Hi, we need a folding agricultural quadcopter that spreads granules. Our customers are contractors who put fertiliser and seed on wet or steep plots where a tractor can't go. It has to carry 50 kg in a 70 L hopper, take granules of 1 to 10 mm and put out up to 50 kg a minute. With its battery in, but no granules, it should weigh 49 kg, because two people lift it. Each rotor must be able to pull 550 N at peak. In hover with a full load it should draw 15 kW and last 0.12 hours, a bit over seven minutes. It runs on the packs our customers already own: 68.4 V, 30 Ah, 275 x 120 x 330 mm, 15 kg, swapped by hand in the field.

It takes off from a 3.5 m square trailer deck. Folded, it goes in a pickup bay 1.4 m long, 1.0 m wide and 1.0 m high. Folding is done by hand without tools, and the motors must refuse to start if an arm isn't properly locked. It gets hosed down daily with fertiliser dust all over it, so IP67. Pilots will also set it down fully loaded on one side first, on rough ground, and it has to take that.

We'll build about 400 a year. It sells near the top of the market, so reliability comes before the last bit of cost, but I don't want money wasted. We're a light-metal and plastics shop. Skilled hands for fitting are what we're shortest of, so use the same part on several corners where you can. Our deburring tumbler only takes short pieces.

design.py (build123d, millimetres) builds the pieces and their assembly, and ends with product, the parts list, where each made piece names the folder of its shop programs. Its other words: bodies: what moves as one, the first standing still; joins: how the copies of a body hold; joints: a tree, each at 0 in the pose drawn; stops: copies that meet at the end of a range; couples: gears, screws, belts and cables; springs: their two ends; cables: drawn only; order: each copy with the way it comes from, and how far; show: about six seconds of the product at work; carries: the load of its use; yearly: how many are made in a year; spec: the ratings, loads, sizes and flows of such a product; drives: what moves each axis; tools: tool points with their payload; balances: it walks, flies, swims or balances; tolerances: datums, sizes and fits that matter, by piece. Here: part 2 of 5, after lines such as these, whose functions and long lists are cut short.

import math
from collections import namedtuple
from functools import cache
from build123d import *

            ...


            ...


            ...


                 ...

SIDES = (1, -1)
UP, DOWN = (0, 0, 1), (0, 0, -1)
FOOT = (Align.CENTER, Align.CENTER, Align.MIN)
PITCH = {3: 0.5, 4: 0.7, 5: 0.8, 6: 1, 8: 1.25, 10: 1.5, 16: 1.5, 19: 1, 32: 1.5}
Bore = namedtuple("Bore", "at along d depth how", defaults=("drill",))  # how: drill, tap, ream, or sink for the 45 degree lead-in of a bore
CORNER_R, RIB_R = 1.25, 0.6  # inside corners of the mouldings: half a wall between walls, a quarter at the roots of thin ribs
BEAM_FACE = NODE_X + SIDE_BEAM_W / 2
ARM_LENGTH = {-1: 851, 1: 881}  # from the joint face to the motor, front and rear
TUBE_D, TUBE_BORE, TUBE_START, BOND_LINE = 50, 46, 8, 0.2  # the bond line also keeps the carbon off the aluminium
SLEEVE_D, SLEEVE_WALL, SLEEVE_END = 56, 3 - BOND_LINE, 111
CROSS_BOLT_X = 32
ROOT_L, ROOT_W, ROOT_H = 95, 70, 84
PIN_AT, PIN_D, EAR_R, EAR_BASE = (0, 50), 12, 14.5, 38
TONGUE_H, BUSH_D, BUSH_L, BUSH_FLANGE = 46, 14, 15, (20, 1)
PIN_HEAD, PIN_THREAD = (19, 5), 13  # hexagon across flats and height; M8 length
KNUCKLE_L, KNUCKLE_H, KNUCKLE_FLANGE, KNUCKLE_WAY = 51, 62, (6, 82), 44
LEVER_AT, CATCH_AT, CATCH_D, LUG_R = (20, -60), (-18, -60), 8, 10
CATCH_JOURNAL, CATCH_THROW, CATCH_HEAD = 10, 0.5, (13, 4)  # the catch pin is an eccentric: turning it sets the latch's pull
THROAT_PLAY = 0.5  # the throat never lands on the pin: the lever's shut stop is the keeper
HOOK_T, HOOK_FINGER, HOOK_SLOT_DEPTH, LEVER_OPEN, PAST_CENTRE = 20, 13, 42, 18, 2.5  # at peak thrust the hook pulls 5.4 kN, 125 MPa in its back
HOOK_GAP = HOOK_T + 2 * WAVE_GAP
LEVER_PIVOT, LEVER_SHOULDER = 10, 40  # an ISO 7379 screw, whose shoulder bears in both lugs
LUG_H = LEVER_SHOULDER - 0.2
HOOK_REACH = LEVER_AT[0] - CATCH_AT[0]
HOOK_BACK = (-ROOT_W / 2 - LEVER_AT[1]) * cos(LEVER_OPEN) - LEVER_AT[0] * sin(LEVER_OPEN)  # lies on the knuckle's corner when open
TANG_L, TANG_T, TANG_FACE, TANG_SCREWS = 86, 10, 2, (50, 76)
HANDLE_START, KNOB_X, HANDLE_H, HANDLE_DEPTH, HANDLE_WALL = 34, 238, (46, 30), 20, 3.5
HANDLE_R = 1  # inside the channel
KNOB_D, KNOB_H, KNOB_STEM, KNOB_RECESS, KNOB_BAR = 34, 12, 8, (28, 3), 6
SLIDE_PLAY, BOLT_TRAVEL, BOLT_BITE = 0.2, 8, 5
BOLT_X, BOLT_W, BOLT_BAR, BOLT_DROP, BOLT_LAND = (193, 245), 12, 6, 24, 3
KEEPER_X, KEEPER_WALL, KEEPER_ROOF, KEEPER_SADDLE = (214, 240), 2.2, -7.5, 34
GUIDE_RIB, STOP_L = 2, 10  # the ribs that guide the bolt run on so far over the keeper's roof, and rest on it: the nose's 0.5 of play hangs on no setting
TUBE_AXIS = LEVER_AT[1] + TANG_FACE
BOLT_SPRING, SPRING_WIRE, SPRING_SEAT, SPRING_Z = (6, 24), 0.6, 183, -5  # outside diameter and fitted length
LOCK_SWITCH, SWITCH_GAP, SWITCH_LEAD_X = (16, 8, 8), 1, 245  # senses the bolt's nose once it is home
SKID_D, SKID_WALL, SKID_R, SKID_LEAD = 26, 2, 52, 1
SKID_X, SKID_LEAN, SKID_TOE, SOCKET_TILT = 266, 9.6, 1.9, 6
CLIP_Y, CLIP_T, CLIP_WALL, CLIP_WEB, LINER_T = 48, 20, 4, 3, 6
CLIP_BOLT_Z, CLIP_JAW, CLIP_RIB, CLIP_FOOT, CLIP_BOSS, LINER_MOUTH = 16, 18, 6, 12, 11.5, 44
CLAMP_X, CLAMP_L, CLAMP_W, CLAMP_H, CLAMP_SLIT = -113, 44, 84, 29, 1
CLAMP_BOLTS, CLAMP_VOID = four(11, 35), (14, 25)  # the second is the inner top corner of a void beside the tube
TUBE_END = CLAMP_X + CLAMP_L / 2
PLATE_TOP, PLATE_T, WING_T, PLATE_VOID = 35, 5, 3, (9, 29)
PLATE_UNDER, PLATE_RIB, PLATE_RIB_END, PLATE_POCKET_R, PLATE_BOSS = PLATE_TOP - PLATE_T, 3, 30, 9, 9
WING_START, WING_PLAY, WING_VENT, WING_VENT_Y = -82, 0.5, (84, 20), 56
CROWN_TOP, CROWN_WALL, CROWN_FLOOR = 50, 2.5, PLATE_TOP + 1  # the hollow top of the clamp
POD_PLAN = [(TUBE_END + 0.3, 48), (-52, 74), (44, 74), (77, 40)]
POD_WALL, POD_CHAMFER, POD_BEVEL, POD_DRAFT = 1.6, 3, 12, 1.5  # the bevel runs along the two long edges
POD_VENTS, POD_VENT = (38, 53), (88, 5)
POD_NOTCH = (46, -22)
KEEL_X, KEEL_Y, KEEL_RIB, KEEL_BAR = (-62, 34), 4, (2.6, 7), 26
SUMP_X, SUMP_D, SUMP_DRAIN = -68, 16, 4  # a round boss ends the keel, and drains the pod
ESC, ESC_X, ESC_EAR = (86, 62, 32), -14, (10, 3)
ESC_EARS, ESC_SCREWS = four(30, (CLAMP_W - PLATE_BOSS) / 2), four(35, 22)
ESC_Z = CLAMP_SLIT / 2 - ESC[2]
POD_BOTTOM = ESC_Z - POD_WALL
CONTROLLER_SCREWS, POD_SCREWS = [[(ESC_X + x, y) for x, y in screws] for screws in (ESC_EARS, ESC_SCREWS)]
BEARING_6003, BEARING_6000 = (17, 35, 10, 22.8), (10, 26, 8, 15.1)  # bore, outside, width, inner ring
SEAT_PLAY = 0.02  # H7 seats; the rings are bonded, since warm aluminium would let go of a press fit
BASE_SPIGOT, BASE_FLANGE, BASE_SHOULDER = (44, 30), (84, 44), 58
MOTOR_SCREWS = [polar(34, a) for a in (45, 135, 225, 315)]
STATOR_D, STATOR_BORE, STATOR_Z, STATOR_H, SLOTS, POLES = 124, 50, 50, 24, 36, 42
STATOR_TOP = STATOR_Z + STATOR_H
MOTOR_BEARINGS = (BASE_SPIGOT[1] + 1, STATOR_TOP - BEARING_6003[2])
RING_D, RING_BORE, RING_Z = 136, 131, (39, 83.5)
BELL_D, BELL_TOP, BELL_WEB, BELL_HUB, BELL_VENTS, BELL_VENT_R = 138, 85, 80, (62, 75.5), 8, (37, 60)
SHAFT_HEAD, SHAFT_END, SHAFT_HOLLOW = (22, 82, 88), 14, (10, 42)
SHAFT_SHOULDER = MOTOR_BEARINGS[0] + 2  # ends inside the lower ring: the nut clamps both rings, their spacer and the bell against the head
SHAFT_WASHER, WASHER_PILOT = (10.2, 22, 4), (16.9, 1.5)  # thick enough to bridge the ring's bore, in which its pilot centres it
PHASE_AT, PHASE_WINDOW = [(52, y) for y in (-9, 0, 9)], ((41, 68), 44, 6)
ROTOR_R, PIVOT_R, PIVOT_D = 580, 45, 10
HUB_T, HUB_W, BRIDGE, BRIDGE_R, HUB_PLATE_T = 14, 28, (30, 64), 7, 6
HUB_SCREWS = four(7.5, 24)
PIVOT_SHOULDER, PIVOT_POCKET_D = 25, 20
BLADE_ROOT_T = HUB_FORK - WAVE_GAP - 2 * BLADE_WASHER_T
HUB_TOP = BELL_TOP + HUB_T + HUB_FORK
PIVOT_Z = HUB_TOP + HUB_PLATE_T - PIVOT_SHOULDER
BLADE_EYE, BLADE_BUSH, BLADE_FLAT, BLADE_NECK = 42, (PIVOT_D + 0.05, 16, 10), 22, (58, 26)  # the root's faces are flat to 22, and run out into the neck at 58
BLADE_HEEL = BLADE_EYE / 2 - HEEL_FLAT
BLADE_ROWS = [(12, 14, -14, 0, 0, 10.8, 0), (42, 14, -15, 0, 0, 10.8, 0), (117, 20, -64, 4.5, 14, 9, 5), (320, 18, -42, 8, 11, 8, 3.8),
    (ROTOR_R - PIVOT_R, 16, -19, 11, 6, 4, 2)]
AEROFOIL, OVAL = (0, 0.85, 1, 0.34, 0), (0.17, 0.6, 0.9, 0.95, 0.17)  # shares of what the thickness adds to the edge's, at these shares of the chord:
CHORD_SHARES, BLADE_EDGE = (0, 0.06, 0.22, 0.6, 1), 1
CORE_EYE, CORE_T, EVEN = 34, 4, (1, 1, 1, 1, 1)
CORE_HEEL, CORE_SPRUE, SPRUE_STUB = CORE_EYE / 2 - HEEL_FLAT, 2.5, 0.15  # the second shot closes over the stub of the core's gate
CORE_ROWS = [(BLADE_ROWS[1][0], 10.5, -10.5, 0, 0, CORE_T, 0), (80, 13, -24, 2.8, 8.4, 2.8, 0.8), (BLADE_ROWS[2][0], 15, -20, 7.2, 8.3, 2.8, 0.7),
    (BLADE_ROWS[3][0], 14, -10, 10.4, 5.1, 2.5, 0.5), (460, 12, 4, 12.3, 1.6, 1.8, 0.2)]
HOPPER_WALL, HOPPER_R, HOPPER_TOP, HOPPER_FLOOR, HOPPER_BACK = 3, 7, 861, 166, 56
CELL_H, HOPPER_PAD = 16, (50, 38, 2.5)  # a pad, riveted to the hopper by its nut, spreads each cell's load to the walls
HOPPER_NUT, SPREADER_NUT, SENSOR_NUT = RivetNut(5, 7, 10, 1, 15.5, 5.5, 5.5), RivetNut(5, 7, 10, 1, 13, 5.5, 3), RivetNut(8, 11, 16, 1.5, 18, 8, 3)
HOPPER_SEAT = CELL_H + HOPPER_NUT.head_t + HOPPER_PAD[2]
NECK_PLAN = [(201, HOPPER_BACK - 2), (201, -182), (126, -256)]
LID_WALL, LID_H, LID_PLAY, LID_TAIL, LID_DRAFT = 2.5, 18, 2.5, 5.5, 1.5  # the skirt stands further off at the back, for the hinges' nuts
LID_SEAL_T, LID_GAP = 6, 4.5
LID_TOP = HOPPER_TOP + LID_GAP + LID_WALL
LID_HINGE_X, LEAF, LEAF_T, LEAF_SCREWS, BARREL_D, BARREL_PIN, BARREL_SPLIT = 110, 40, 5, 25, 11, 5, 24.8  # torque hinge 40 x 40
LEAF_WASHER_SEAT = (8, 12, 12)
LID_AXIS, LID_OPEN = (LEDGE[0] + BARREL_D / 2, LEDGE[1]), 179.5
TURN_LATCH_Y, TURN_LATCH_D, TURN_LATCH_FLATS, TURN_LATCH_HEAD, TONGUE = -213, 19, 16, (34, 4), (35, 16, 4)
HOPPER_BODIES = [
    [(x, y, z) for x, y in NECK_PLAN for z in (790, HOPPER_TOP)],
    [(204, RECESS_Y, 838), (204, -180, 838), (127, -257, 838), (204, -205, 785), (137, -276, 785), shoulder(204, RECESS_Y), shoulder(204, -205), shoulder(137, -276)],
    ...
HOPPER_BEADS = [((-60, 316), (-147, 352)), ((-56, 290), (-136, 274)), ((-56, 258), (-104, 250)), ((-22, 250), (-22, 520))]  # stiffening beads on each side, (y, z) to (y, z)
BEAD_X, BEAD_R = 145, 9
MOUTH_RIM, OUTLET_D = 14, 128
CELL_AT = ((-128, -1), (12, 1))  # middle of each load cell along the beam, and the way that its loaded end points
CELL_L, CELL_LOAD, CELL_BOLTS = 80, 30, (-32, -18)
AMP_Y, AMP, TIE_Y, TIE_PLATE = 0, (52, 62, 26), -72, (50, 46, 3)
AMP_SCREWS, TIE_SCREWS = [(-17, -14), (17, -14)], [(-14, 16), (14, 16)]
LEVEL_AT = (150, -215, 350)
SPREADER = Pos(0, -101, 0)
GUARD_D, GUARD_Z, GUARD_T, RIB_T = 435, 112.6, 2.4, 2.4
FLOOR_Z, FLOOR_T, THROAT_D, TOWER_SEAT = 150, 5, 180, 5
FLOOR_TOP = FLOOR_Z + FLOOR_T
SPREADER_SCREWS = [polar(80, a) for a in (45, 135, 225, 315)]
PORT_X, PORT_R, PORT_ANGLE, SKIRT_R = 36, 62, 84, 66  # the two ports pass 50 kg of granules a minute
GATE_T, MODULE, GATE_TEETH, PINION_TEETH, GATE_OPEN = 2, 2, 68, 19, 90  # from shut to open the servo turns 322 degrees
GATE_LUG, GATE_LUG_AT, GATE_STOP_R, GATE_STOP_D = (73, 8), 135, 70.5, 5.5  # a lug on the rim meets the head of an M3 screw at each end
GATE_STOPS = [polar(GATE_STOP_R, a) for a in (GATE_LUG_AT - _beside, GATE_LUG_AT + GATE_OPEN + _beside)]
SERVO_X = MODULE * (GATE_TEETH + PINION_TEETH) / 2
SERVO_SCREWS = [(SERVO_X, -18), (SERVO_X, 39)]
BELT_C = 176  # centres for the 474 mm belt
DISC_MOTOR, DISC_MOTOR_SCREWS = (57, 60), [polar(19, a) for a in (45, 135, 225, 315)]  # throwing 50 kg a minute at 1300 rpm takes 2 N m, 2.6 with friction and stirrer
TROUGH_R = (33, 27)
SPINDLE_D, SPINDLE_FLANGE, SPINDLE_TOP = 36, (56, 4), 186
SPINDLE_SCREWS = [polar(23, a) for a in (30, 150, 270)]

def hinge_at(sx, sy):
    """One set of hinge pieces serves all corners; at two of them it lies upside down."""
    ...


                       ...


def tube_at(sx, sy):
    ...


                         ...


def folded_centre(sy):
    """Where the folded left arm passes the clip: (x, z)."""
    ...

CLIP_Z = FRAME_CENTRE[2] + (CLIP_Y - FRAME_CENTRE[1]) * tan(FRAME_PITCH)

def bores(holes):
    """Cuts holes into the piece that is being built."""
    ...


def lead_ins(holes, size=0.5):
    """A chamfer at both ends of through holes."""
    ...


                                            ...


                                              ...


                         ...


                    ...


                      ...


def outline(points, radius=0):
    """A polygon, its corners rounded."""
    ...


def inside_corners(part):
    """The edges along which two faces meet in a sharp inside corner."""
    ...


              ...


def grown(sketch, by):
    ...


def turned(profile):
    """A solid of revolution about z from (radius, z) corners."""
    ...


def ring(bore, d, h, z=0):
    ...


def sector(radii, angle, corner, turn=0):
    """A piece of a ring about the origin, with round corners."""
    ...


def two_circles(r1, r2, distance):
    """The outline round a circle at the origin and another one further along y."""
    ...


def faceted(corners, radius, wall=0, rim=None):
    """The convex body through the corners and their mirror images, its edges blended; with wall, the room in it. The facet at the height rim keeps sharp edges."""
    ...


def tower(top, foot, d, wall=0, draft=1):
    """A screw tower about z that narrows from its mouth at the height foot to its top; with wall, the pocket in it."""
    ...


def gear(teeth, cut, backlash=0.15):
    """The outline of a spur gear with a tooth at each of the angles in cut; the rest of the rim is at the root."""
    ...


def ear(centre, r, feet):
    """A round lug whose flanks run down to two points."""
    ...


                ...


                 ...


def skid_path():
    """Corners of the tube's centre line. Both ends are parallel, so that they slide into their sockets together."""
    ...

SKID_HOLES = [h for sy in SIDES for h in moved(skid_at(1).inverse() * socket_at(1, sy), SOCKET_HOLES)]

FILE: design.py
def make_skid():
    with BuildPart() as skid:
        with BuildLine() as path:
            FilletPolyline(*skid_path(), radius=SKID_R)
        with BuildSketch(Plane((*skid_path()[0], 0), UP, (-sin(SOCKET_TILT), cos(SOCKET_TILT), 0))):
            Circle(SKID_D / 2)
            Circle(SKID_D / 2 - SKID_WALL, mode=Mode.SUBTRACT)
        sweep(path=path.wire())
        chamfer([end.outer_wire().edge() for end in skid.faces().filter_by(GeomType.PLANE)], SKID_LEAD)
        bores(SKID_HOLES)
    return skid.part


def clip_centres():
    return [(x - BEAM_FACE, z - CLIP_Z) for x, z in (folded_centre(1), folded_centre(-1))]


CLIP_SEAT_R = TUBE_D / 2 + LINER_T
CLIP_HOLES = [Bore((CLIP_FOOT, j * CLIP_BOLT_Z, 0), (-1, 0, 0), 5.5, CLIP_FOOT) for j in SIDES]


def clip_back():
    """The foot, and a strut from each of its ends."""
    (ux, uz), (lx, lz), r = *clip_centres(), CLIP_SEAT_R + CLIP_WALL
    return outline([(0, 44), (ux - r + 3, uz + 6), (ux - 14, uz - r + 5), (CLIP_FOOT + 10, 25), (CLIP_FOOT, 23), (CLIP_FOOT, -23), (CLIP_FOOT + 8, -27),
            (lx - 14, lz + r - 5), (lx - r + 2, lz + 2), (0, -50)])


def clip_cores(length=CLIP_FOOT):
    """The bolt holes, which widen toward the beam."""
    return [Solid.make_cone(h.d / 2, h.d / 2 + length * tan(0.7), length, Plane(h.at, z_dir=h.along)) for h in CLIP_HOLES]


def cradles(r, wall):
    with BuildSketch() as plan:
        for centre in clip_centres():
            with BuildSketch(mode=Mode.PRIVATE) as cradle:
                Circle(r)
                Circle(r - wall, mode=Mode.SUBTRACT)
                split(bisect_by=Plane.YZ, keep=Keep.BOTTOM)
                with Locations((0, r - wall / 2), (0, wall / 2 - r)):
                    Rectangle(CLIP_JAW, wall, align=(Align.MIN, Align.CENTER))
            add(Pos(*centre) * cradle.sketch)
    return plan.sketch


def make_arm_clip():
    """A ribbed back with two cradles: the upper takes the rear arm, the lower the front arm."""
    r = CLIP_SEAT_R + CLIP_WALL
    with BuildSketch() as plan:
        add(clip_back())
        with Locations(*clip_centres()):
            Circle(r - 1, mode=Mode.SUBTRACT)
    with BuildPart() as pocket:
        with BuildSketch(Plane.XY.offset(CLIP_WEB / 2)) as floor:
            add(grown(clip_back(), 1 - CLIP_WALL))
            with Locations(*clip_centres()):
                Circle(r + 0.2, mode=Mode.SUBTRACT)
            fillet(floor.vertices(), 1.2)
        extrude(amount=CLIP_T / 2, dir=UP, taper=-1)
        fillet(pocket.edges().filter_by(level(CLIP_WEB / 2)), RIB_R)
    with BuildPart() as clip:
        extrude(cradles(r, CLIP_WALL), CLIP_T / 2, dir=UP, taper=1)
        extrude(cradles(r + CLIP_RIB, CLIP_RIB + 1), CLIP_WEB / 2, dir=UP, taper=1)  # a rib round each cradle stiffens its jaws
        fillet(inside_corners(clip.part).filter_by(level(CLIP_WEB / 2)), RIB_R)
        extrude(plan.sketch, CLIP_T / 2, dir=UP, taper=1)
        add(pocket.part, mode=Mode.SUBTRACT)
        mirror(about=Plane.XY)
        with Locations(*[(CLIP_FOOT / 2, j * CLIP_BOLT_Z, 0) for j in SIDES]):  # bosses round the bolts
            Cylinder(CLIP_BOSS / 2, CLIP_FOOT - 2, rotation=(0, 90, 0))
        add(clip_cores(), mode=Mode.SUBTRACT)
    return clip.part


def make_clip_liner():
    """Rubber, with a lip on each jaw that the tube presses aside."""
    with BuildPart() as liner:
        with BuildSketch():
            Circle(CLIP_SEAT_R)
            Rectangle(2 * CLIP_SEAT_R, 2 * CLIP_SEAT_R, align=(Align.MIN, Align.CENTER), mode=Mode.SUBTRACT)
            Rectangle(CLIP_JAW, 2 * CLIP_SEAT_R, align=(Align.MIN, Align.CENTER))
            Circle(CLIP_SEAT_R - LINER_T, mode=Mode.SUBTRACT)
            add(outline(mirrored([(0, LINER_MOUTH / 2), (CLIP_JAW - 5, LINER_MOUTH / 2), (CLIP_JAW, 26), (40, 26)])), mode=Mode.SUBTRACT)
        extrude(amount=CLIP_T / 2, both=True)
    return liner.part


# ---------------------------------------------------------------- arm and latch

KNUCKLE_HOLES = down([PIN_AT], TONGUE_H / 2, BUSH_D, TONGUE_H, "ream") + down([LEVER_AT], LUG_H / 2, LEVER_PIVOT, LUG_H, "ream") + down([(CROSS_BOLT_X, 0)],
    KNUCKLE_H / 2, 5.5, KNUCKLE_H)
KNUCKLE_LEAD_INS = lead_ins(KNUCKLE_HOLES[:2])
SLEEVE_SEAT, GLUE_LEAD = SLEEVE_D + 2 * BOND_LINE, 1  # the lead-ins wedge the adhesive into the seats


def knuckle_plan(length=KNUCKLE_L): return outline(mirrored([(0, ROOT_W / 2), (length, ROOT_W / 2)]))


def make_knuckle():
    with BuildPart() as knuckle:
        extrude(knuckle_plan(), KNUCKLE_H / 2, both=True)
        extrude(knuckle_plan(KNUCKLE_FLANGE[0]), KNUCKLE_FLANGE[1] / 2, both=True)
        extrude(pin_ear(1), TONGUE_H / 2, both=True)
        extrude(lever_lug(), LUG_H / 2, both=True)
        extrude(lever_lug(), HOOK_GAP / 2, both=True, mode=Mode.SUBTRACT)
        bores([Bore((KNUCKLE_L, 0, 0), (-1, 0, 0), SLEEVE_SEAT, KNUCKLE_L - TUBE_START), Bore((0, 0, 0), (1, 0, 0), KNUCKLE_WAY, KNUCKLE_L)])
        bores([Bore((KNUCKLE_L, 0, 0), (-1, 0, 0), SLEEVE_SEAT, GLUE_LEAD, "sink"), *KNUCKLE_HOLES, *KNUCKLE_LEAD_INS])
    return knuckle.part


SLEEVE_HOLES = down([(CROSS_BOLT_X, 0)], SLEEVE_D / 2, 5.5, SLEEVE_D)


def make_sleeve():
    with BuildPart() as sleeve:
        with BuildSketch(Plane.YZ.offset(TUBE_START)):
            Circle(SLEEVE_D / 2)
            Circle(SLEEVE_D / 2 - SLEEVE_WALL, mode=Mode.SUBTRACT)
        extrude(amount=SLEEVE_END - TUBE_START)
        start, end = [face.edges().sort_by(SortBy.RADIUS) for face in sleeve.faces().filter_by(Plane.YZ).sort_by(Axis.X)]
        chamfer([start[-1], end[0]], GLUE_LEAD)
        bores(SLEEVE_HOLES)
    return sleeve.part


def make_tube(sx, sy):
    with BuildPart() as tube:
        with BuildSketch(Plane.YZ.offset(TUBE_START)):
            Circle(TUBE_D / 2)
            Circle(TUBE_BORE / 2, mode=Mode.SUBTRACT)
        extrude(amount=ARM_LENGTH[sy] + TUBE_END - TUBE_START)
        bores(moved(tube_at(sx, sy).inverse() * hinge_at(sx, sy), SLEEVE_HOLES) + down([(ARM_LENGTH[sy] + CLAMP_X, 0)], TUBE_D, 5.5, 2 * TUBE_D))
        bores(moved(tube_at(sx, sy).inverse() * handle_at(sx, sy), upward([(SWITCH_LEAD_X, 0)], TUBE_AXIS, 4, TUBE_D)))
    return tube.part


PIN_END = -ROOT_H - 0.2


def threaded_end(d, tip, shoulder, relief=True):
    """From the axis at the tip, over a thread that points down, to the relief groove under a shoulder."""
    root, groove = d / 2 - 0.8 * PITCH[d], shoulder - 2 * PITCH[d]
    return [(0, tip), (root, tip), (d / 2, tip + d / 2 - root), *([(d / 2, groove), (root, groove), (root, shoulder)] if relief else [(d / 2, shoulder)])]


def pin_profile(relief=True, stock=0):
    r = PIN_D / 2 - 0.02 + stock
    return [*threaded_end(8, PIN_END - PIN_THREAD, PIN_END, relief), (r - 0.6, PIN_END), (r, PIN_END + 0.6), (r, 0), (0, 0)]


def make_hinge_pin():
    with BuildPart() as pin:
        with BuildSketch():
            RegularPolygon(PIN_HEAD[0] / 2, 6, major_radius=False)
        extrude(amount=PIN_HEAD[1])
        add(turned(pin_profile()))
    return pin.part


CATCH_NECK = (-(LUG_H + HOOK_GAP) / 2 - 0.2, -(LUG_H - HOOK_GAP) / 2 + 0.2)


def catch_profile(stock=0):
    r = CATCH_JOURNAL / 2 - 0.015 + stock
    return [(0, -LUG_H), (r - 0.6, -LUG_H), (r, 0.6 - LUG_H), (r, 0), (0, 0)]


def make_catch_pin():
    with BuildPart() as pin:
        with BuildSketch():
            RegularPolygon(CATCH_HEAD[0] / 2, 6, major_radius=False)
        extrude(amount=CATCH_HEAD[1])
        add(turned(catch_profile()))
        with Locations((0, CATCH_THROW, 0)):
            add(ring(CATCH_D, 2 * CATCH_JOURNAL, CATCH_NECK[1] - CATCH_NECK[0], CATCH_NECK[0]), mode=Mode.SUBTRACT)
    return pin.part


HOOK_HOLES = down([(0, 0)], HOOK_T / 2, LEVER_PIVOT + 0.05, HOOK_T, "ream")
TANG_HOLES = [Bore((x, TANG_FACE, 0), (0, 1, 0), 4, TANG_T, "tap") for x in TANG_SCREWS]


def hook_plan():
    """The finger's inner face is a ramp that rides over the catch pin and draws the joint faces together; it ends past centre, so the pull keeps the lever shut."""
    r, tang = CATCH_D / 2, TANG_FACE + TANG_T
    tip, throat = HOOK_REACH + r + HOOK_FINGER, r + THROAT_PLAY
    rounded = [((-tip, HOOK_BACK), 8), ((6, HOOK_BACK), 10), ((28, tang), 10), ((26, TANG_FACE), 10), ((6, -LUG_R), 10), ((-7, -LUG_R), 10), ((-HOOK_REACH + 12, throat), 10),
               ((-HOOK_REACH - r - throat * tan(PAST_CENTRE), throat), r - 0.5)]
    corners = [corner for corner, _ in rounded]
    with BuildSketch() as plan:
        add(outline([*corners[:3], (TANG_L, tang), (TANG_L, TANG_FACE), *corners[3:], (-HOOK_REACH - r + 2 * tan(PAST_CENTRE), -2), (-HOOK_REACH - r - 1.2, -5),
                     (-tip + 5, -5), (-tip, 4)]))
        for corner, radius in rounded:
            fillet(plan.vertices().sort_by_distance((*corner, 0))[0], radius)
    return plan.sketch


def make_latch_hook():
    with BuildPart() as hook:
        extrude(hook_plan(), HOOK_T / 2, both=True)
        bores(HOOK_HOLES + lead_ins(HOOK_HOLES) + TANG_HOLES)
    return hook.part


HANDLE_HOLES = down([(x, 0) for x in TANG_SCREWS], HANDLE_WALL, 4.5, HANDLE_WALL)


def handle_plan():
    with BuildSketch() as plan:
        add(outline(mirrored([(HANDLE_START, HANDLE_H[0] / 2), (KNOB_X + HANDLE_H[1] / 2, HANDLE_H[1] / 2)])))
        fillet(plan.vertices().group_by(Axis.X)[-1], HANDLE_H[1] / 2 - 2)
    return plan.sketch


def handle_room():
    """The channel, open toward the hook."""
    rim = HANDLE_WALL - HANDLE_DEPTH
    with BuildPart() as room:
        extrude(Pos(0, 0, rim) * grown(handle_plan(), -HANDLE_WALL + 0.5), -rim, dir=UP, taper=2)
        fillet(room.edges().filter_by(lambda e: (e @ 0.5).Z > rim + 1), HANDLE_R)
        with BuildSketch(Plane.YZ.offset(HANDLE_START)):
            add(outline(both_sides([(HOOK_T / 2 + 1.5, rim), (HOOK_T / 2 + 0.5, 0)])))
        extrude(amount=2 * HANDLE_WALL, both=True)
    return room.part


def make_latch_handle():
    guide, way = KEEPER_X[0] - 2 - SPRING_SEAT, BOLT_W + 2 * SLIDE_PLAY
    with BuildPart() as handle:
        extrude(Pos(0, 0, HANDLE_WALL - HANDLE_DEPTH) * handle_plan(), HANDLE_DEPTH, taper=2)
        chamfer(handle.faces().sort_by(Axis.Z)[-1].edges(), 1.2)
        add(handle_room(), mode=Mode.SUBTRACT)
        with BuildSketch():  # ribs that guide the bolt and seat its spring
            with Locations((SPRING_SEAT + (guide - GUIDE_RIB) / 2, 0)):
                Rectangle(guide + GUIDE_RIB, way + 2 * GUIDE_RIB)
            with Locations((SPRING_SEAT + guide / 2, 0)):
                Rectangle(guide, way, mode=Mode.SUBTRACT)
        extrude(amount=SPRING_Z - BOLT_SPRING[0] / 2 - 1, taper=0.6)
        with BuildSketch():  # their lower ends are the lever's shut stop
            with Locations(*[(KEEPER_X[0], j * (way + GUIDE_RIB) / 2) for j in SIDES]):
                Rectangle(2 * STOP_L, GUIDE_RIB)
        extrude(amount=KEEPER_ROOF, taper=0.6)
        fillet(inside_corners(handle.part).filter_by(level(0)).filter_by(lambda e: (e @ 0.5).X > SPRING_SEAT - GUIDE_RIB - 1), RIB_R)  # the bolt's corners pass them
        with BuildSketch():  # the ends of the slot stop the knob's stem
            with Locations((KNOB_X - BOLT_TRAVEL / 2, 0)):
                SlotOverall(KNOB_STEM + BOLT_TRAVEL, KNOB_STEM + SLIDE_PLAY)
        extrude(amount=HANDLE_WALL, taper=-1, mode=Mode.SUBTRACT)
        bores(HANDLE_HOLES)
    return handle.part


STEM_L = HANDLE_WALL + 2 * SLIDE_PLAY
KNOB_PROFILE = [(0, -STEM_L), (KNOB_STEM / 2, -STEM_L), (KNOB_STEM / 2, 0), (10, 0), (10, 3), (KNOB_D / 2 - 1, 5), (KNOB_D / 2, 6), (KNOB_D / 2, KNOB_H - 1),
    (KNOB_D / 2 - 1, KNOB_H), (0, KNOB_H)]
KNOB_THREAD = upward([(0, 0)], -STEM_L, 4, 10.5, "tap")


def knob_recess():
    """One of the two hollows beside the knob's bar."""
    with BuildSketch() as plan:
        Circle(KNOB_RECESS[0] / 2)
        split(bisect_by=Plane.XZ.offset(KNOB_BAR / 2))
        fillet(plan.vertices().filter_by(lambda v: abs(v.X) > KNOB_BAR), 3)
    return plan.sketch


def make_latch_knob():
    with BuildPart() as knob:
        add(turned(KNOB_PROFILE))
        with BuildSketch(Plane.XY.offset(KNOB_H)):
            with PolarLocations(0, 2):
                add(knob_recess())
        extrude(amount=-KNOB_RECESS[1], mode=Mode.SUBTRACT)
        bores(KNOB_THREAD)
    return knob.part


BOLT_TIP, BOLT_UNDER = KEEPER_X[0] + BOLT_BITE, -SLIDE_PLAY - BOLT_BAR
SPRING_BORE = Bore((BOLT_X[0], 0, SPRING_Z), (1, 0, 0), BOLT_SPRING[0] + 0.8, SPRING_SEAT + BOLT_SPRING[1] - BOLT_X[0])
BOLT_SCREW, BOLT_SINK = Bore((KNOB_X, 0, BOLT_UNDER), UP, 4.5, BOLT_BAR), 2.3


def bolt_section():
    leg, nose, under = KEEPER_X[0] - 3, KEEPER_ROOF - KEEPER_WALL - 0.5, 2 * SPRING_Z
    inside = [(leg, BOLT_UNDER), (leg, nose), (leg - 7, under)]
    with BuildSketch() as section:
        add(outline([(BOLT_X[0], -SLIDE_PLAY), (BOLT_X[1], -SLIDE_PLAY), (BOLT_X[1], BOLT_UNDER), *inside[:2], (BOLT_TIP, nose),
                     (BOLT_TIP, nose - BOLT_LAND), (leg + 1, -BOLT_DROP), (leg - 3, -BOLT_DROP), inside[2], (BOLT_X[0], under)]))
        for corner in inside:
            fillet(section.vertices().sort_by_distance((*corner, 0))[0], 1.7)
    return section.sketch


def make_safety_bolt():
    with BuildPart() as bolt:
        extrude(Plane.XZ * bolt_section(), BOLT_W / 2, both=True)
        bores([SPRING_BORE, BOLT_SCREW, BOLT_SCREW._replace(depth=BOLT_SINK, how="sink")])
    return bolt.part


def make_bolt_spring(): return ring(BOLT_SPRING[0] - 2 * SPRING_WIRE, *BOLT_SPRING)


def keeper_section():
    """A box on a saddle."""
    r, window = TUBE_D / 2 + 0.1, BOLT_W + 2
    with BuildSketch() as section:
        with Locations((0, TUBE_AXIS)):
            Circle(r + KEEPER_WALL)
            Rectangle(KEEPER_SADDLE, TUBE_D, align=(Align.CENTER, Align.MIN), mode=Mode.INTERSECT)
        add(outline(both_sides([(window / 2 + KEEPER_WALL, KEEPER_ROOF), (window / 2 + KEEPER_WALL, TUBE_AXIS)]), 0.8))
        add(outline(both_sides([(window / 2, KEEPER_ROOF - KEEPER_WALL), (window / 2, TUBE_AXIS + r + KEEPER_WALL)]), 0.5), mode=Mode.SUBTRACT)
        with Locations((0, TUBE_AXIS)):
            Circle(r, mode=Mode.SUBTRACT)
    return section.sketch


def make_keeper():
    with BuildPart() as keeper:
        extrude(Plane.YZ.offset(KEEPER_X[0]) * keeper_section(), KEEPER_X[1] - KEEPER_X[0], dir=(1, 0, 0))
    return keeper.part


# ---------------------------------------------------------------- pod

CLAMP_HOLES = down(CLAMP_BOLTS, CLAMP_H, 6.6, CLAMP_H) + down([(0, 0)], CLAMP_H, 5.5, 8)


def clamp_section(top=CLAMP_H, void=CLAMP_VOID):
    with BuildSketch() as section:
        with Locations((0, (top + CLAMP_SLIT / 2) / 2)):
            RectangleRounded(CLAMP_W, top - CLAMP_SLIT / 2, 1)
        Circle(TUBE_D / 2, mode=Mode.SUBTRACT)
        for s in SIDES:
            add(outline([(s * x, z) for x, z in ((27.5, 8), (30.5, 8), (30.5, void[1]), void, (23.5, 16))], 1.2), mode=Mode.SUBTRACT)
    return section.sketch


def make_clamp_half():
    with BuildPart() as half:
        extrude(Plane.YZ * clamp_section(), CLAMP_L / 2, both=True)
        bores(CLAMP_HOLES)
    return half.part


PLATE_X = (CLAMP_X - CLAMP_L / 2, POD_PLAN[-1][0])
PLATE_HOLES = down(MOTOR_SCREWS, PLATE_TOP, 6.6, PLATE_T)
PLATE_TAPS = upward([(CLAMP_X + x, y) for x, y in CLAMP_BOLTS], CLAMP_SLIT / 2, 6, 20, "tap") + upward(CONTROLLER_SCREWS, CLAMP_SLIT / 2, 4, 13, "tap")
KEYING_TAP = upward([(CLAMP_X, 0)], TUBE_D / 2 - 0.5, 5, CROWN_FLOOR - TUBE_D / 2 + 0.5, "tap")


def pod_plan(): return outline(mirrored(POD_PLAN), 5)


def plate_section():
    """The clamp's upper half with its hollow crown, and a wing on each side."""
    with BuildSketch() as section:
        with Locations((0, PLATE_TOP - WING_T / 2)):
            RectangleRounded(2 * POD_PLAN[1][1], WING_T, 0.5)
        add(clamp_section(CROWN_TOP, PLATE_VOID))
        with Locations((0, (CROWN_FLOOR + CROWN_TOP - CROWN_WALL) / 2)):
            RectangleRounded(CLAMP_W - 2 * CROWN_WALL, CROWN_TOP - CROWN_WALL - CROWN_FLOOR, 2, mode=Mode.SUBTRACT)
    return section.sketch


def plate_plan():
    """The wings close the pod's mouth."""
    with BuildSketch() as plan:
        add(grown(pod_plan(), -POD_WALL - WING_PLAY))
        split(bisect_by=Plane.YZ.offset(WING_START))
        add(outline(mirrored([(PLATE_X[0] - 3, CLAMP_W / 2), (0, CLAMP_W / 2)])))
        fillet(plan.vertices().filter_by(lambda v: abs(v.X - WING_START) + abs(abs(v.Y) - CLAMP_W / 2) < 0.01), 6)
    return plan.sketch


def plate_pocket():
    """The room between the ribs, round the bosses for the controller."""
    end = PLATE_RIB_END + 2 * PLATE_POCKET_R
    with BuildSketch() as plan:
        add(outline(mirrored([(x, CLAMP_W / 2 - PLATE_RIB) for x in (TUBE_END, end)])))
        with Locations(*CONTROLLER_SCREWS):
            Circle(PLATE_BOSS / 2, mode=Mode.SUBTRACT)
        fillet(plan.vertices().filter_by(lambda v: abs(abs(v.Y) + PLATE_RIB - CLAMP_W / 2) < 0.01), PLATE_POCKET_R)
    return plan.sketch


def plate_windows():
    """For the motor's spigot, the phase leads and the cooling air. None lies between clamp and motor."""
    with BuildSketch() as windows:
        Circle(BASE_SPIGOT[0] / 2 + 0.15)
        add(sector(*PHASE_WINDOW))
        with Locations(*[(0, j * WING_VENT_Y) for j in SIDES]):
            SlotOverall(*WING_VENT)
    return windows.sketch


def make_motor_plate():
    def outboard(x): return outline(mirrored([(x, CLAMP_W), (PLATE_X[1], CLAMP_W)]))
    with BuildPart() as plate:
        extrude(Plane.YZ.offset(PLATE_X[0]) * plate_section(), PLATE_X[1] - PLATE_X[0], dir=(1, 0, 0))
        extrude(plate_pocket(), PLATE_UNDER, dir=UP, mode=Mode.SUBTRACT)
        extrude(outboard(PLATE_RIB_END), PLATE_UNDER, dir=UP, mode=Mode.SUBTRACT)
        extrude(Pos(0, 0, PLATE_TOP) * outboard(TUBE_END), CROWN_TOP, dir=UP, mode=Mode.SUBTRACT)
        extrude(plate_plan(), CROWN_TOP, dir=UP, mode=Mode.INTERSECT)
        extrude(plate_windows(), PLATE_TOP, dir=UP, mode=Mode.SUBTRACT)
        bores(PLATE_HOLES + PLATE_TAPS + KEYING_TAP)
    return plate.part


def pod_body(wall=0):
    """The pod's outside, or with wall the room in it."""
    drop, bottom = PLATE_TOP - POD_BOTTOM - POD_CHAMFER, POD_BOTTOM + wall
    inset, knee = drop * tan(POD_DRAFT), POD_BOTTOM + POD_CHAMFER + 0.4 * wall
    plan = lambda by, z: Pos(0, 0, z) * outline([tuple(e @ 0)[:2] for e in grown(outline(mirrored(POD_PLAN)), -by).outer_wire().order_edges()], 5 - wall)
    with BuildPart() as body:
        loft([plan(wall, PLATE_TOP), plan(wall + inset, knee), plan(0.4 * wall + inset + POD_CHAMFER, bottom)], ruled=True)
        for j in SIDES:
            split(bisect_by=Plane((0, j * (POD_PLAN[1][1] - inset - POD_BEVEL), POD_BOTTOM), z_dir=(0, j, -1)).offset(-wall), keep=Keep.BOTTOM)
    return body.part


def pod_notch():
    """Where the motor plate and the cables enter the pod."""
    width, floor = POD_NOTCH
    with BuildPart() as notch:
        extrude(Plane.YZ.offset(TUBE_END) * outline(both_sides([(CLAMP_W / 2 + 2.4, PLATE_TOP), (CLAMP_W / 2 + 0.5, 0), (width / 2, 0), (width / 2 - 2, floor)])), 7, both=True)
    return notch.part


SUMP_BOTTOM = POD_BOTTOM - KEEL_RIB[1]


def sump(wall=0): return Pos(SUMP_X, 0, 0) * tower(SUMP_BOTTOM, ESC_Z, SUMP_D, wall, 4)


def pod_pockets():
    """What is cored from below: the screw holes, the vents and the drain."""
    with BuildPart() as pockets:
        with BuildSketch(Plane.XY.offset(ESC_Z)):
            with Locations(*POD_SCREWS):
                Circle(2.25)
            with Locations(*[(-2, j * y) for y in POD_VENTS for j in SIDES]):
                SlotOverall(*POD_VENT)
        extrude(amount=-POD_WALL, taper=-6)
        with BuildSketch(Plane.XY.offset(SUMP_BOTTOM + POD_WALL)):
            with Locations((SUMP_X, 0)):
                Circle(SUMP_DRAIN / 2)
        extrude(amount=-POD_WALL, taper=-6)
    return pockets.part


def make_pod_shell():
    with BuildPart() as shell:
        add(pod_body())
        add(pod_body(POD_WALL), mode=Mode.SUBTRACT)
        add(pod_notch(), mode=Mode.SUBTRACT)
        with BuildSketch(Plane.XY.offset(POD_BOTTOM)):  # the keel: two fins and a bar across their end
            with Locations(*[(sum(KEEL_X) / 2, j * KEEL_Y) for j in SIDES]):
                Rectangle(KEEL_X[1] - KEEL_X[0], KEEL_RIB[0])
            with Locations((KEEL_X[1], 0)):
                Rectangle(KEEL_RIB[0], KEEL_BAR)
        extrude(amount=-KEEL_RIB[1], taper=3.5)
        add(sump())
        add([sump(POD_WALL), pod_pockets()], mode=Mode.SUBTRACT)
    return shell.part


ESC_THREADS = upward(ESC_SCREWS, 0, 4, 7, "tap")


def make_speed_controller():
    with BuildPart() as case:
        with BuildSketch():
            RectangleRounded(*ESC[:2], 4)
        extrude(amount=ESC[2])
        with BuildSketch(Plane.XY.offset(ESC[2])):  # ears
            with GridLocations(2 * ESC_EARS[0][0], 0, 2, 1):
                SlotCenterToCenter(2 * ESC_EARS[0][1], ESC_EAR[0], rotation=90)
        extrude(amount=-ESC_EAR[1])
        bores(ESC_THREADS + down(ESC_EARS, ESC[2], 4.5, ESC_EAR[1]))
    return case.part

# ---------------------------------------------------------------- motor and propeller

def base_outside():
    post = STATOR_BORE / 2 - 0.02
    return [(BASE_SPIGOT[0] / 2 - 0.5, BASE_SPIGOT[1]), (BASE_SPIGOT[0] / 2, BASE_SPIGOT[1] + 0.5), (BASE_SPIGOT[0] / 2, PLATE_TOP), (BASE_FLANGE[0] / 2, PLATE_TOP),
            (BASE_FLANGE[0] / 2, BASE_FLANGE[1]),
            (BASE_SHOULDER / 2, BASE_FLANGE[1]), (BASE_SHOULDER / 2, STATOR_Z), (post, STATOR_Z), (post, STATOR_TOP - 0.5), (post - 0.5, STATOR_TOP)]


def base_inside():
    r, low = (BEARING_6003[1] + SEAT_PLAY) / 2, MOTOR_BEARINGS[0] + BEARING_6003[2]
    return [(r + 0.5, STATOR_TOP), (r, STATOR_TOP - 0.5), (r, MOTOR_BEARINGS[1]), (r - 2, MOTOR_BEARINGS[1]), (r - 2, low), (r, low), (r, BASE_SPIGOT[1] + 0.5),
            (r + 0.5, BASE_SPIGOT[1])]


BASE_HOLES = upward(MOTOR_SCREWS, PLATE_TOP, 6, BASE_FLANGE[1] - PLATE_TOP, "tap")


def make_motor_base():
    with BuildPart() as base:
        add(turned(base_outside() + base_inside()))
        bores(BASE_HOLES)
    return base.part


def make_stator():
    with BuildPart() as stator:
        with BuildSketch(Plane.XY.offset(STATOR_Z)):
            Circle(44)
            Circle(STATOR_BORE / 2, mode=Mode.SUBTRACT)
            with PolarLocations(33.5, 6):
                Circle(5, mode=Mode.SUBTRACT)
            with PolarLocations(0, SLOTS):
                add(outline(mirrored([(43, 2), (STATOR_D / 2 - 2, 2), (STATOR_D / 2 - 2, 4.4), (STATOR_D / 2 - 0.2, 4.4)])))
        extrude(amount=STATOR_H)
        with Locations((0, 0, STATOR_Z + STATOR_H / 2)), PolarLocations(52.5, SLOTS):  # coils
            Box(13, 7.4, STATOR_H + 8)
    return stator.part


def make_magnet_ring():
    with BuildPart() as rotor:
        add(ring(RING_BORE, RING_D, RING_Z[1] - RING_Z[0], RING_Z[0]))
        with Locations((0, 0, STATOR_Z + STATOR_H / 2)), PolarLocations(STATOR_D / 2 + 2.2, POLES):
            Box(3.4, 7.6, STATOR_H)
    return rotor.part


def bell_profile():
    spigot, bore, web = RING_BORE / 2 - 0.03, BEARING_6003[0] / 2, BELL_WEB
    return [(bore + 0.3, STATOR_TOP), (11, STATOR_TOP), (11, BELL_HUB[1]), (BELL_HUB[0] / 2, BELL_HUB[1]), (BELL_HUB[0] / 2 + 3, web), (spigot - 0.5, web),
            (spigot, web + 0.5), (spigot, RING_Z[1]), (BELL_D / 2, RING_Z[1]),
            (BELL_D / 2, BELL_TOP - 0.7), (BELL_D / 2 - 0.7, BELL_TOP), (SHAFT_HEAD[0] / 2 + 0.2, BELL_TOP), (SHAFT_HEAD[0] / 2 + 0.2, SHAFT_HEAD[1]),
            (bore + 0.5, SHAFT_HEAD[1]), (bore, SHAFT_HEAD[1] - 0.5), (bore, STATOR_TOP + 0.3)]


BELL_HOLES = down(HUB_SCREWS, BELL_TOP, 5, BELL_TOP - BELL_HUB[1], "tap")


def bell_vent(): return sector(BELL_VENT_R, 360 / BELL_VENTS - 11, 4.5)


def make_motor_bell():
    with BuildPart() as bell:
        add(turned(bell_profile()))
        with BuildSketch(Plane.XY.offset(BELL_TOP)):
            with PolarLocations(0, BELL_VENTS):
                add(bell_vent())
        extrude(amount=-8, mode=Mode.SUBTRACT)
        bores(BELL_HOLES)
    return bell.part


SHAFT_SEATS = [BEARING_6003[0] + fit for fit in (-0.01, 0.01, 0.04)]  # the lower ring slides on; the upper ring and the bell are pressed on
SHAFT_STEP = MOTOR_BEARINGS[1] - 2


def shaft_profile(relief=True, stock=0):
    (low, high, seat), head = [d / 2 + stock for d in SHAFT_SEATS], SHAFT_HEAD[0] / 2 - 0.02 + stock
    return [*threaded_end(10, SHAFT_END, SHAFT_SHOULDER, relief), (low - 0.5, SHAFT_SHOULDER), (low, SHAFT_SHOULDER + 0.5), (low, SHAFT_STEP), (high, SHAFT_STEP + 0.5),
            (high, STATOR_TOP), (seat, STATOR_TOP + 0.5),
            (seat, SHAFT_HEAD[1]), (head, SHAFT_HEAD[1]), (head, SHAFT_HEAD[2] - 0.5), (head - 0.5, SHAFT_HEAD[2]), (0, SHAFT_HEAD[2])]


def make_motor_shaft():
    r, floor = SHAFT_HOLLOW[0] / 2, SHAFT_HOLLOW[1]
    return turned([*shaft_profile()[:-1], (r, SHAFT_HEAD[2]), (r, floor + r / tan(70)), (0, floor)])


RING_SPACER = (BEARING_6003[0] + 0.2, 22, MOTOR_BEARINGS[1] - MOTOR_BEARINGS[0] - BEARING_6003[2])  # bore, outside, length


def make_ring_spacer(): return ring(*RING_SPACER)


def washer_profile():
    (bore, d, t), (pilot, h) = SHAFT_WASHER, WASHER_PILOT
    return [(bore / 2, h), (pilot / 2 - 0.4, h), (pilot / 2, h - 0.4), (pilot / 2, 0), (d / 2, 0), (d / 2, -t), (bore / 2, -t)]


def make_shaft_washer(): return turned(washer_profile())


PIVOTS = [(s * PIVOT_R, 0) for s in SIDES]
HUB_HOLES = down(HUB_SCREWS, HUB_TOP, 5.5, HUB_TOP - BELL_TOP) + down([(0, 0)], HUB_TOP, SHAFT_HEAD[0], HUB_TOP - BELL_TOP, "ream")
PIVOT_SEATS, PIVOT_POCKETS = down(PIVOTS, BELL_TOP + HUB_T, PIVOT_D, HUB_T, "ream"), upward(PIVOTS, BELL_TOP, PIVOT_POCKET_D, PIVOT_Z - BELL_TOP)
PIVOT_LEAD_INS = down(PIVOTS, BELL_TOP + HUB_T, PIVOT_D, 0.3, "sink")
HUB_PLATE_HOLES = down(PIVOTS, HUB_PLATE_T, PIVOT_D, HUB_PLATE_T, "ream")


def hub_plan():
    with BuildSketch() as plan:
        SlotCenterToCenter(2 * PIVOT_R, HUB_W)
        RectangleRounded(*BRIDGE, BRIDGE_R)
        fillet(plan.vertices().filter_by(lambda v: abs(abs(v.X) - BRIDGE[0] / 2) + abs(abs(v.Y) - HUB_W / 2) < 0.01), 9)
    return plan.sketch


def bridge_plan():
    with BuildSketch() as plan:
        RectangleRounded(*BRIDGE, BRIDGE_R)
    return plan.sketch


def make_propeller_hub():
    with BuildPart() as hub:
        extrude(Pos(0, 0, BELL_TOP) * hub_plan(), HUB_T)
        extrude(Pos(0, 0, BELL_TOP) * bridge_plan(), HUB_TOP - BELL_TOP)
        bores(HUB_HOLES + PIVOT_SEATS + PIVOT_POCKETS + PIVOT_LEAD_INS)
    return hub.part


def make_hub_plate():
    with BuildPart() as plate:
        extrude(hub_plan(), HUB_PLATE_T)
        bores(down(HUB_SCREWS, HUB_PLATE_T, 5.5, HUB_PLATE_T) + HUB_PLATE_HOLES)
    return plate.part


def blade_chord(row, hand):
    """The middles of the leading and the trailing edge at a station."""
    x, lead, trail, z, pitch = row[:5]
    return [Vector(x, hand * y, z + y * tan(pitch)) for y in (lead, trail)]


def blade_line(row, hand, side=0, shares=None):
    """Points of the camber line, or of the upper (1) or lower (-1) skin."""
    (lead, trail), (thick, camber) = blade_chord(row, hand), row[5:]
    return [lead + (trail - lead) * u + Vector(0, 0, 4 * camber * u * (1 - u) + side * (BLADE_EDGE + (thick - BLADE_EDGE) * share) / 2)
            for u, share in zip(CHORD_SHARES, shares or (AEROFOIL if camber else OVAL))]


def blade_spline(points): return Edge.make_spline(points, parameters=[0, 0.15, 0.4, 0.7, 1])


def blade_section(row, hand, shares=None):
    upper, lower = [blade_line(row, hand, s, shares) for s in SIDES]
    return Wire([blade_spline(upper), Edge.make_line(upper[-1], lower[-1]), blade_spline(lower), Edge.make_line(lower[0], upper[0])])


def blade_core(hand):
    neck, half_width = CORE_ROWS[0][:2]
    with BuildPart() as part:
        extrude(ear((0, 0), CORE_EYE / 2, [(neck, j * half_width) for j in SIDES]), CORE_T / 2, both=True)
        split(bisect_by=Plane.YZ.offset(-CORE_HEEL))
        loft([Face(blade_section(row, hand, EVEN)) for row in CORE_ROWS], ruled=True)
        Cylinder(BLADE_BUSH[1] / 2, CORE_T, mode=Mode.SUBTRACT)
    return part.part


def core_with_stub(hand): return blade_core(hand) + Pos(-CORE_HEEL, 0, 0) * Rot(0, 90, 0) * Cylinder(CORE_SPRUE / 2 + SPRUE_STUB, 2 * SPRUE_STUB)


def blade(hand):
    (neck, width), half, core = BLADE_NECK, BLADE_ROOT_T / 2, core_with_stub(hand)
    with BuildPart() as part:
        extrude(ear((0, 0), BLADE_EYE / 2, [(neck, j * width / 2) for j in SIDES]), half, dir=DOWN, taper=1)
        mirror(about=Plane.XY)
        extrude(Plane.XZ * outline([(-BLADE_HEEL, 0), *mirrored([(half * tan(1) - BLADE_HEEL, half), (BLADE_FLAT, half), (neck, BLADE_EDGE / 2)])]), BLADE_EYE, both=True, mode=Mode.INTERSECT)
        loft([Face(blade_section(row, hand)) for row in BLADE_ROWS], ruled=True)
        Cylinder(BLADE_BUSH[1] / 2, BLADE_ROOT_T, mode=Mode.SUBTRACT)
        add(core, mode=Mode.SUBTRACT)
    return part.part


def make_blade_bush(): return ring(*BLADE_BUSH, -BLADE_BUSH[2] / 2)


def make_ccw_blade(): return blade(1)
def make_cw_blade(): return blade(-1)
def make_ccw_core(): return blade_core(1)
def make_cw_core(): return blade_core(-1)


# ---------------------------------------------------------------- hopper

@cache
def hopper_body(wall=0):
    """The hopper's outside, or with wall the room in it."""
    with BuildPart() as body:
        for corners in HOPPER_BODIES:
            add(faceted(corners, HOPPER_R, wall))
        for s in SIDES:
            for a, b in HOPPER_BEADS:
                a, b = Vector(s * BEAD_X, *a), Vector(s * BEAD_X, *b)
                revolve(Plane(a, b - a, (1, 0, 0)) * bead_section((b - a).length, BEAD_R - wall), Axis(a, b - a))
    return body.part


def bead_section(length, r):
    with BuildSketch() as section:
        with Locations((length / 2, 0)):
            SlotCenterToCenter(length, 2 * r)
        split(bisect_by=Plane.XZ)
    return section.sketch


def neck_plan(by=0, tail=0):
    """The outline of the hopper's neck, grown by a distance, and by a tail more at the back."""
    sharp = grown(outline(both_sides([(NECK_PLAN[0][0], NECK_PLAN[0][1] + tail), *NECK_PLAN[1:]])), by)
    return outline([tuple(e @ 0)[:2] for e in sharp.outer_wire().order_edges()], max(HOPPER_R + by, 9 * (by < -HOPPER_R)))


def leaf_at(s, moving=False):
    """A hinge lies open flat, its fixed leaf on the hopper's ledge and its moving leaf on the lid's skirt."""
    return Plane((s * LID_HINGE_X, *LID_AXIS), UP, (0, 1, 0)).location * Rot(0, LID_DRAFT * moving, 0) * Pos(0, 0, -BARREL_D / 2)


def leaf_screws(moving): return [((1 if moving else -1) * LEAF_SCREWS / 2, j * LEAF_SCREWS / 2) for j in SIDES]
def leaf_holes(moving): return [h for s in SIDES for h in moved(leaf_at(s, moving), down(leaf_screws(moving), 0, 4.5, LID_WALL + 0.5 if moving else HOPPER_WALL + 1))]


LEVEL_SEAT = Plane(LEVEL_AT, (0, 1, 0), (1, 0, 0)).location
HOPPER_HOLES = ([h for s in SIDES for y, way in CELL_AT for h in moved(cell_at(s, y, way), upward([(CELL_LOAD, 0)], HOPPER_SEAT, HOPPER_NUT.hole, 6))] + leaf_holes(False)
                + moved(SPREADER, upward(SPREADER_SCREWS, HOPPER_FLOOR, SPREADER_NUT.hole, 6)) + moved(LEVEL_SEAT, down([(0, 0)], 0, SENSOR_NUT.hole, 6)))


def make_hopper():
    with BuildPart() as hopper:
        add(hopper_body())
        add(hopper_body(HOPPER_WALL), mode=Mode.SUBTRACT)
        extrude(Pos(0, 0, HOPPER_TOP) * neck_plan(-MOUTH_RIM), -2 * HOPPER_WALL, dir=UP, mode=Mode.SUBTRACT)
        bores(moved(SPREADER, upward([(0, 0)], HOPPER_FLOOR, OUTLET_D, 2 * HOPPER_WALL)) + HOPPER_HOLES)
    return hopper.part


def make_hopper_pad():
    with BuildPart() as pad:
        with BuildSketch():
            RectangleRounded(*HOPPER_PAD[:2], 6)
            Circle(HOPPER_NUT.hole / 2 + 0.15, mode=Mode.SUBTRACT)
        extrude(amount=HOPPER_PAD[2])
    return pad.part


def lid_room():
    """Its upper edge is rounded, except at the seats of the hinges' washers."""
    with BuildPart() as room:
        sharp = extrude(Pos(0, 0, LID_TOP - LID_H) * neck_plan(LID_PLAY, LID_TAIL), LID_H - LID_WALL, dir=UP, taper=LID_DRAFT)
        fillet(room.edges().filter_by(level(LID_TOP - LID_WALL)), CORNER_R)
        add([sharp & Pos(h.at) * Box(*LEAF_WASHER_SEAT) for h in leaf_holes(True)])
    return room.part


LID_RIBS = (-120, -40, 40, 120)


def double_flat(d, flats):
    with BuildSketch() as section:
        Circle(d / 2)
        Rectangle(flats, d, mode=Mode.INTERSECT)
    return section.sketch


def make_lid(drilled=True):
    with BuildPart() as lid:
        extrude(Pos(0, 0, LID_TOP - LID_H) * neck_plan(LID_PLAY + LID_WALL, LID_TAIL), LID_H, dir=UP, taper=LID_DRAFT)
        add(lid_room(), mode=Mode.SUBTRACT)
        with BuildSketch(Plane.XY.offset(LID_TOP - LID_WALL)):
            with Locations(*[(x, -105) for x in LID_RIBS]):
                Rectangle(1.6, 220)
            with Locations((0, -105)):
                Rectangle(340, 1.6)
        extrude(amount=-7, taper=1)
        fillet(inside_corners(lid.part).filter_by(lambda e: (e @ 0.5).Y < HOPPER_BACK), RIB_R)
        extrude(Pos(0, TURN_LATCH_Y, LID_TOP) * double_flat(TURN_LATCH_D + 0.2, TURN_LATCH_FLATS + 0.2), LID_WALL, dir=DOWN, mode=Mode.SUBTRACT)
        bores(leaf_holes(True) * drilled)
    return lid.part


def make_lid_seal():
    with BuildPart() as seal:
        extrude(neck_plan(-HOPPER_R + 1) - neck_plan(-MOUTH_RIM), LID_SEAL_T, dir=UP)
    return seal.part


def leaf(moving):
    """The pin runs along y, and the leaf's back lies on z = 0."""
    side, inner = 1 if moving else -1, BARREL_D / 2 + 0.3
    low, high = (BARREL_SPLIT - LEAF / 2 + 0.2, LEAF / 2) if moving else (-LEAF / 2, BARREL_SPLIT - LEAF / 2)
    with BuildPart() as part:
        with Locations((side * (LEAF / 2 + inner) / 2, 0, 0)):
            Box(LEAF / 2 - inner, LEAF, LEAF_T, align=FOOT)
        fillet(part.edges().filter_by(Axis.Z).sort_by(lambda e: side * e.center().X)[-2:], 3)
        with Locations((side * inner / 2, (low + high) / 2, 0)):
            Box(inner, high - low, LEAF_T, align=FOOT)
        with Locations(Location((0, (low + high) / 2, BARREL_D / 2), (90, 0, 0))):
            Cylinder(BARREL_D / 2, high - low)
            Cylinder(BARREL_PIN / 2 + 0.02, high - low, mode=Mode.SUBTRACT)
        with Locations(*[(x, y, LEAF_T) for x, y in leaf_screws(moving)]):
            CounterSinkHole(2.15, 4.3, counter_sink_angle=90)
    return part.part


def make_fixed_leaf(): return leaf(False)
def make_moving_leaf(): return leaf(True)


def make_leaf_pin():
    with BuildPart() as pin:
        with Locations((0, 0, BARREL_D / 2)):
            Cylinder(BARREL_PIN / 2, LEAF - 1, rotation=(90, 0, 0))
    return pin.part


TURN_LATCH_GRIP = LID_WALL + LID_GAP + HOPPER_WALL  # its tongue turns under the mouth's rim and keeps the seal squeezed


def make_lid_latch():
    r, h = TURN_LATCH_HEAD[0] / 2, TURN_LATCH_HEAD[1]
    with BuildPart() as housing:
        extrude(double_flat(TURN_LATCH_D, TURN_LATCH_FLATS), TURN_LATCH_GRIP - 0.1, dir=DOWN)
        add(turned([(0, 0), (r, 0), (r, 1), (r - 2, h), (r - 3, h), (r - 3, 1), (0, 1)]))
        bores(down([(0, 0)], h, 12.1, h + TURN_LATCH_GRIP))
    return housing.part


def make_lid_latch_spindle():
    """With its bail folded down."""
    r, h = TURN_LATCH_HEAD[0] / 2 - 3.5, TURN_LATCH_HEAD[1]
    with BuildPart() as spindle:
        add(turned([(0, -TURN_LATCH_GRIP), (6, -TURN_LATCH_GRIP), (6, 1), (r, 1), (r, h), (0, h)]))
        extrude(Pos(0, 0, h) * sector((3, r - 3), 150, 1, -90), 2, dir=DOWN, mode=Mode.SUBTRACT)
        with Locations((0, 0, -TURN_LATCH_GRIP - TONGUE[2])):
            Box(7, 7, TONGUE[2], align=FOOT)
    return spindle.part


def make_lid_latch_tongue():
    """Its flanks and its nose are ramps, which draw the lid down."""
    reach, width, t = TONGUE
    with BuildPart() as tongue:
        with BuildSketch():
            SlotCenterPoint((0, (width / 2 - reach) / 2), (0, 0), width)
            Rectangle(7, 7, mode=Mode.SUBTRACT)
        extrude(amount=t)
        for s in SIDES:
            extrude(Plane.XZ.offset(12) * outline([(s * 1.5, t), (s * width / 2, 0.8), (s * width / 2, t)]), reach, dir=(0, -1, 0), mode=Mode.SUBTRACT)
        with Locations((0, width / 2 - reach, 0)):
            nose = turned([(width / 2 - 3.5, t), (width / 2, 0.8), (width / 2, t)])
            add(split(nose, Plane.XZ, Keep.TOP, Mode.PRIVATE), mode=Mode.SUBTRACT)
    return tongue.part


CELL_THREADS = upward([(x, 0) for x in CELL_BOLTS], 0, 5, CELL_H - 1.5, "tap")


def make_load_cell():
    with BuildPart() as cell:
        extrude(Plane.XZ * outline([(-CELL_L / 2, 0), (-11, 0), (-11, 1.5), (CELL_L / 2, 1.5), (CELL_L / 2, CELL_H), (18, CELL_H), (18, CELL_H - 1.5),
                (-CELL_L / 2, CELL_H - 1.5)]), 8, both=True)
        with BuildSketch(Plane.XZ):
            with Locations((3, CELL_H / 2)):
                SlotOverall(20, 8)
        extrude(amount=8, both=True, mode=Mode.SUBTRACT)
        bores(CELL_THREADS + down([(CELL_LOAD, 0)], CELL_H, 5.5, CELL_H))
    return cell.part


def make_amplifier():
    with BuildPart() as box:
        with BuildSketch():
            with Locations((0, 14)):
                RectangleRounded(*AMP[:2], 4)
        extrude(amount=AMP[2])
        chamfer(box.faces().sort_by(Axis.Z)[-1].edges(), 3)
        bores(down(AMP_SCREWS, AMP[2], 9, AMP[2] - 3) + down(AMP_SCREWS, 3, 4.5, 3))
    return box.part


def make_lashing_ring():
    with BuildPart() as part:
        with BuildSketch():
            RectangleRounded(*TIE_PLATE[:2], 6)
        extrude(amount=TIE_PLATE[2])
        with Locations((0, -10, 0)):
            Box(18, 14, 15, align=FOOT)
        with Locations(Location((0, -26, 13), (-14, 0, 0))):
            Torus(17, 3)
        bores(down(TIE_SCREWS, TIE_PLATE[2], 5.5, TIE_PLATE[2]))
    return part.part


def make_level_sensor(): return turned([(0, -20), (4, -20), (4, 0), (6, 0), (6, 6), (3, 8), (0, 8)])


# ---------------------------------------------------------------- spreader

def port():
    """Straight on the inside, where the belt's trough passes below."""
    with BuildSketch() as plan:
        add(outline([polar(PORT_X / cos(PORT_ANGLE / 2), j * PORT_ANGLE / 2) for j in SIDES] + [polar(2 * PORT_R, -j * PORT_ANGLE / 2) for j in SIDES]))
        Circle(PORT_R, mode=Mode.INTERSECT)
        fillet(plan.vertices().filter_by(lambda v: abs(v.Y) > 1), 3)
    return plan.sketch


GATE_TOP = FLOOR_TOP + GATE_T


def throat_room():
    """Under the throat: the channel between its walls, the gate's room, and the window for the pinion."""
    inner, outer, web = OUTLET_D / 2 + 0.5, THROAT_D / 2 - RIB_T, HOPPER_FLOOR - RIB_T
    with BuildPart() as room:
        add(turned([(0, FLOOR_TOP), (outer, FLOOR_TOP), (outer - 0.4, web), (inner + 0.8, web), (inner, GATE_TOP + 0.4), (0, GATE_TOP + 0.4)]))
        fillet(room.edges().filter_by(level(web)), CORNER_R)
        extrude(Plane.YZ.offset(THROAT_D / 2 - 10) * outline(both_sides([(24, FLOOR_TOP), (23, web)])), 12)
    return room.part


def make_throat():
    with BuildPart() as throat:
        add(turned([(OUTLET_D / 2 - 2.2, FLOOR_TOP), (THROAT_D / 2, FLOOR_TOP), (THROAT_D / 2 - 0.4, HOPPER_FLOOR), (OUTLET_D / 2 - 1, HOPPER_FLOOR)]))
        add(throat_room(), mode=Mode.SUBTRACT)
        with Locations(*[(x, y, FLOOR_TOP) for x, y in SPREADER_SCREWS]):
            Cone(5.2, 5.4, HOPPER_FLOOR - FLOOR_TOP - 1, align=FOOT)
            Cone(2.9, 2.75, HOPPER_FLOOR - FLOOR_TOP, align=FOOT, mode=Mode.SUBTRACT)
        fillet(inside_corners(throat.part).filter_by(level(HOPPER_FLOOR - RIB_T)).filter_by(GeomType.CIRCLE), RIB_R)
        bores(down(SPREADER_SCREWS, HOPPER_FLOOR, SPREADER_NUT.head + 0.6, SPREADER_NUT.head_t))
    return throat.part


FLOOR_HOLES = down(SPINDLE_SCREWS, FLOOR_T, 4, FLOOR_T, "tap") + down(SERVO_SCREWS + GATE_STOPS, FLOOR_T, 3, FLOOR_T, "tap")


def make_spreader_floor():
    with BuildPart() as floor:
        with BuildSketch():
            Circle(THROAT_D / 2)
            add(two_circles(TROUGH_R[0] + 3, TROUGH_R[1] + 3, BELT_C))
            with Locations((SERVO_X - 5, 10)):
                RectangleRounded(40, 74, 8)
            Circle(SPINDLE_D / 2 + 0.15, mode=Mode.SUBTRACT)
            with PolarLocations(0, 2):
                add(port(), mode=Mode.SUBTRACT)
            with Locations(*SPREADER_SCREWS):
                Circle(2.75, mode=Mode.SUBTRACT)
            with Locations((SERVO_X, 0), (0, BELT_C)):
                Circle(7, mode=Mode.SUBTRACT)
            with Locations(*[(x, BELT_C + y) for x, y in DISC_MOTOR_SCREWS]):  # slots to tension the belt
                SlotOverall(7.5, 4.5, rotation=90, mode=Mode.SUBTRACT)
        extrude(amount=FLOOR_T)
        bores(FLOOR_HOLES)
    return floor.part


def make_gate():
    """Drawn shut: its ports stand a quarter turn from those of the floor."""
    step = 360 / GATE_TEETH
    with BuildPart() as gate:
        with BuildSketch():
            add(gear(GATE_TEETH, [k * step for k in range(-math.ceil(GATE_OPEN / step) - 2, 3)]))
            with PolarLocations(0, 1, start_angle=GATE_LUG_AT):
                Rectangle(*GATE_LUG, align=(Align.MIN, Align.CENTER))
            Circle(SPINDLE_D / 2 + 0.15, mode=Mode.SUBTRACT)
            with PolarLocations(0, 2, start_angle=GATE_OPEN):
                add(port(), mode=Mode.SUBTRACT)
        extrude(amount=GATE_T)
    return gate.part


def flatted(d, flat):
    """A round section with one flat, so far from the axis."""
    with BuildSketch() as section:
        Circle(d / 2)
        split(bisect_by=Plane.YZ.offset(flat), keep=Keep.BOTTOM)
    return section.sketch
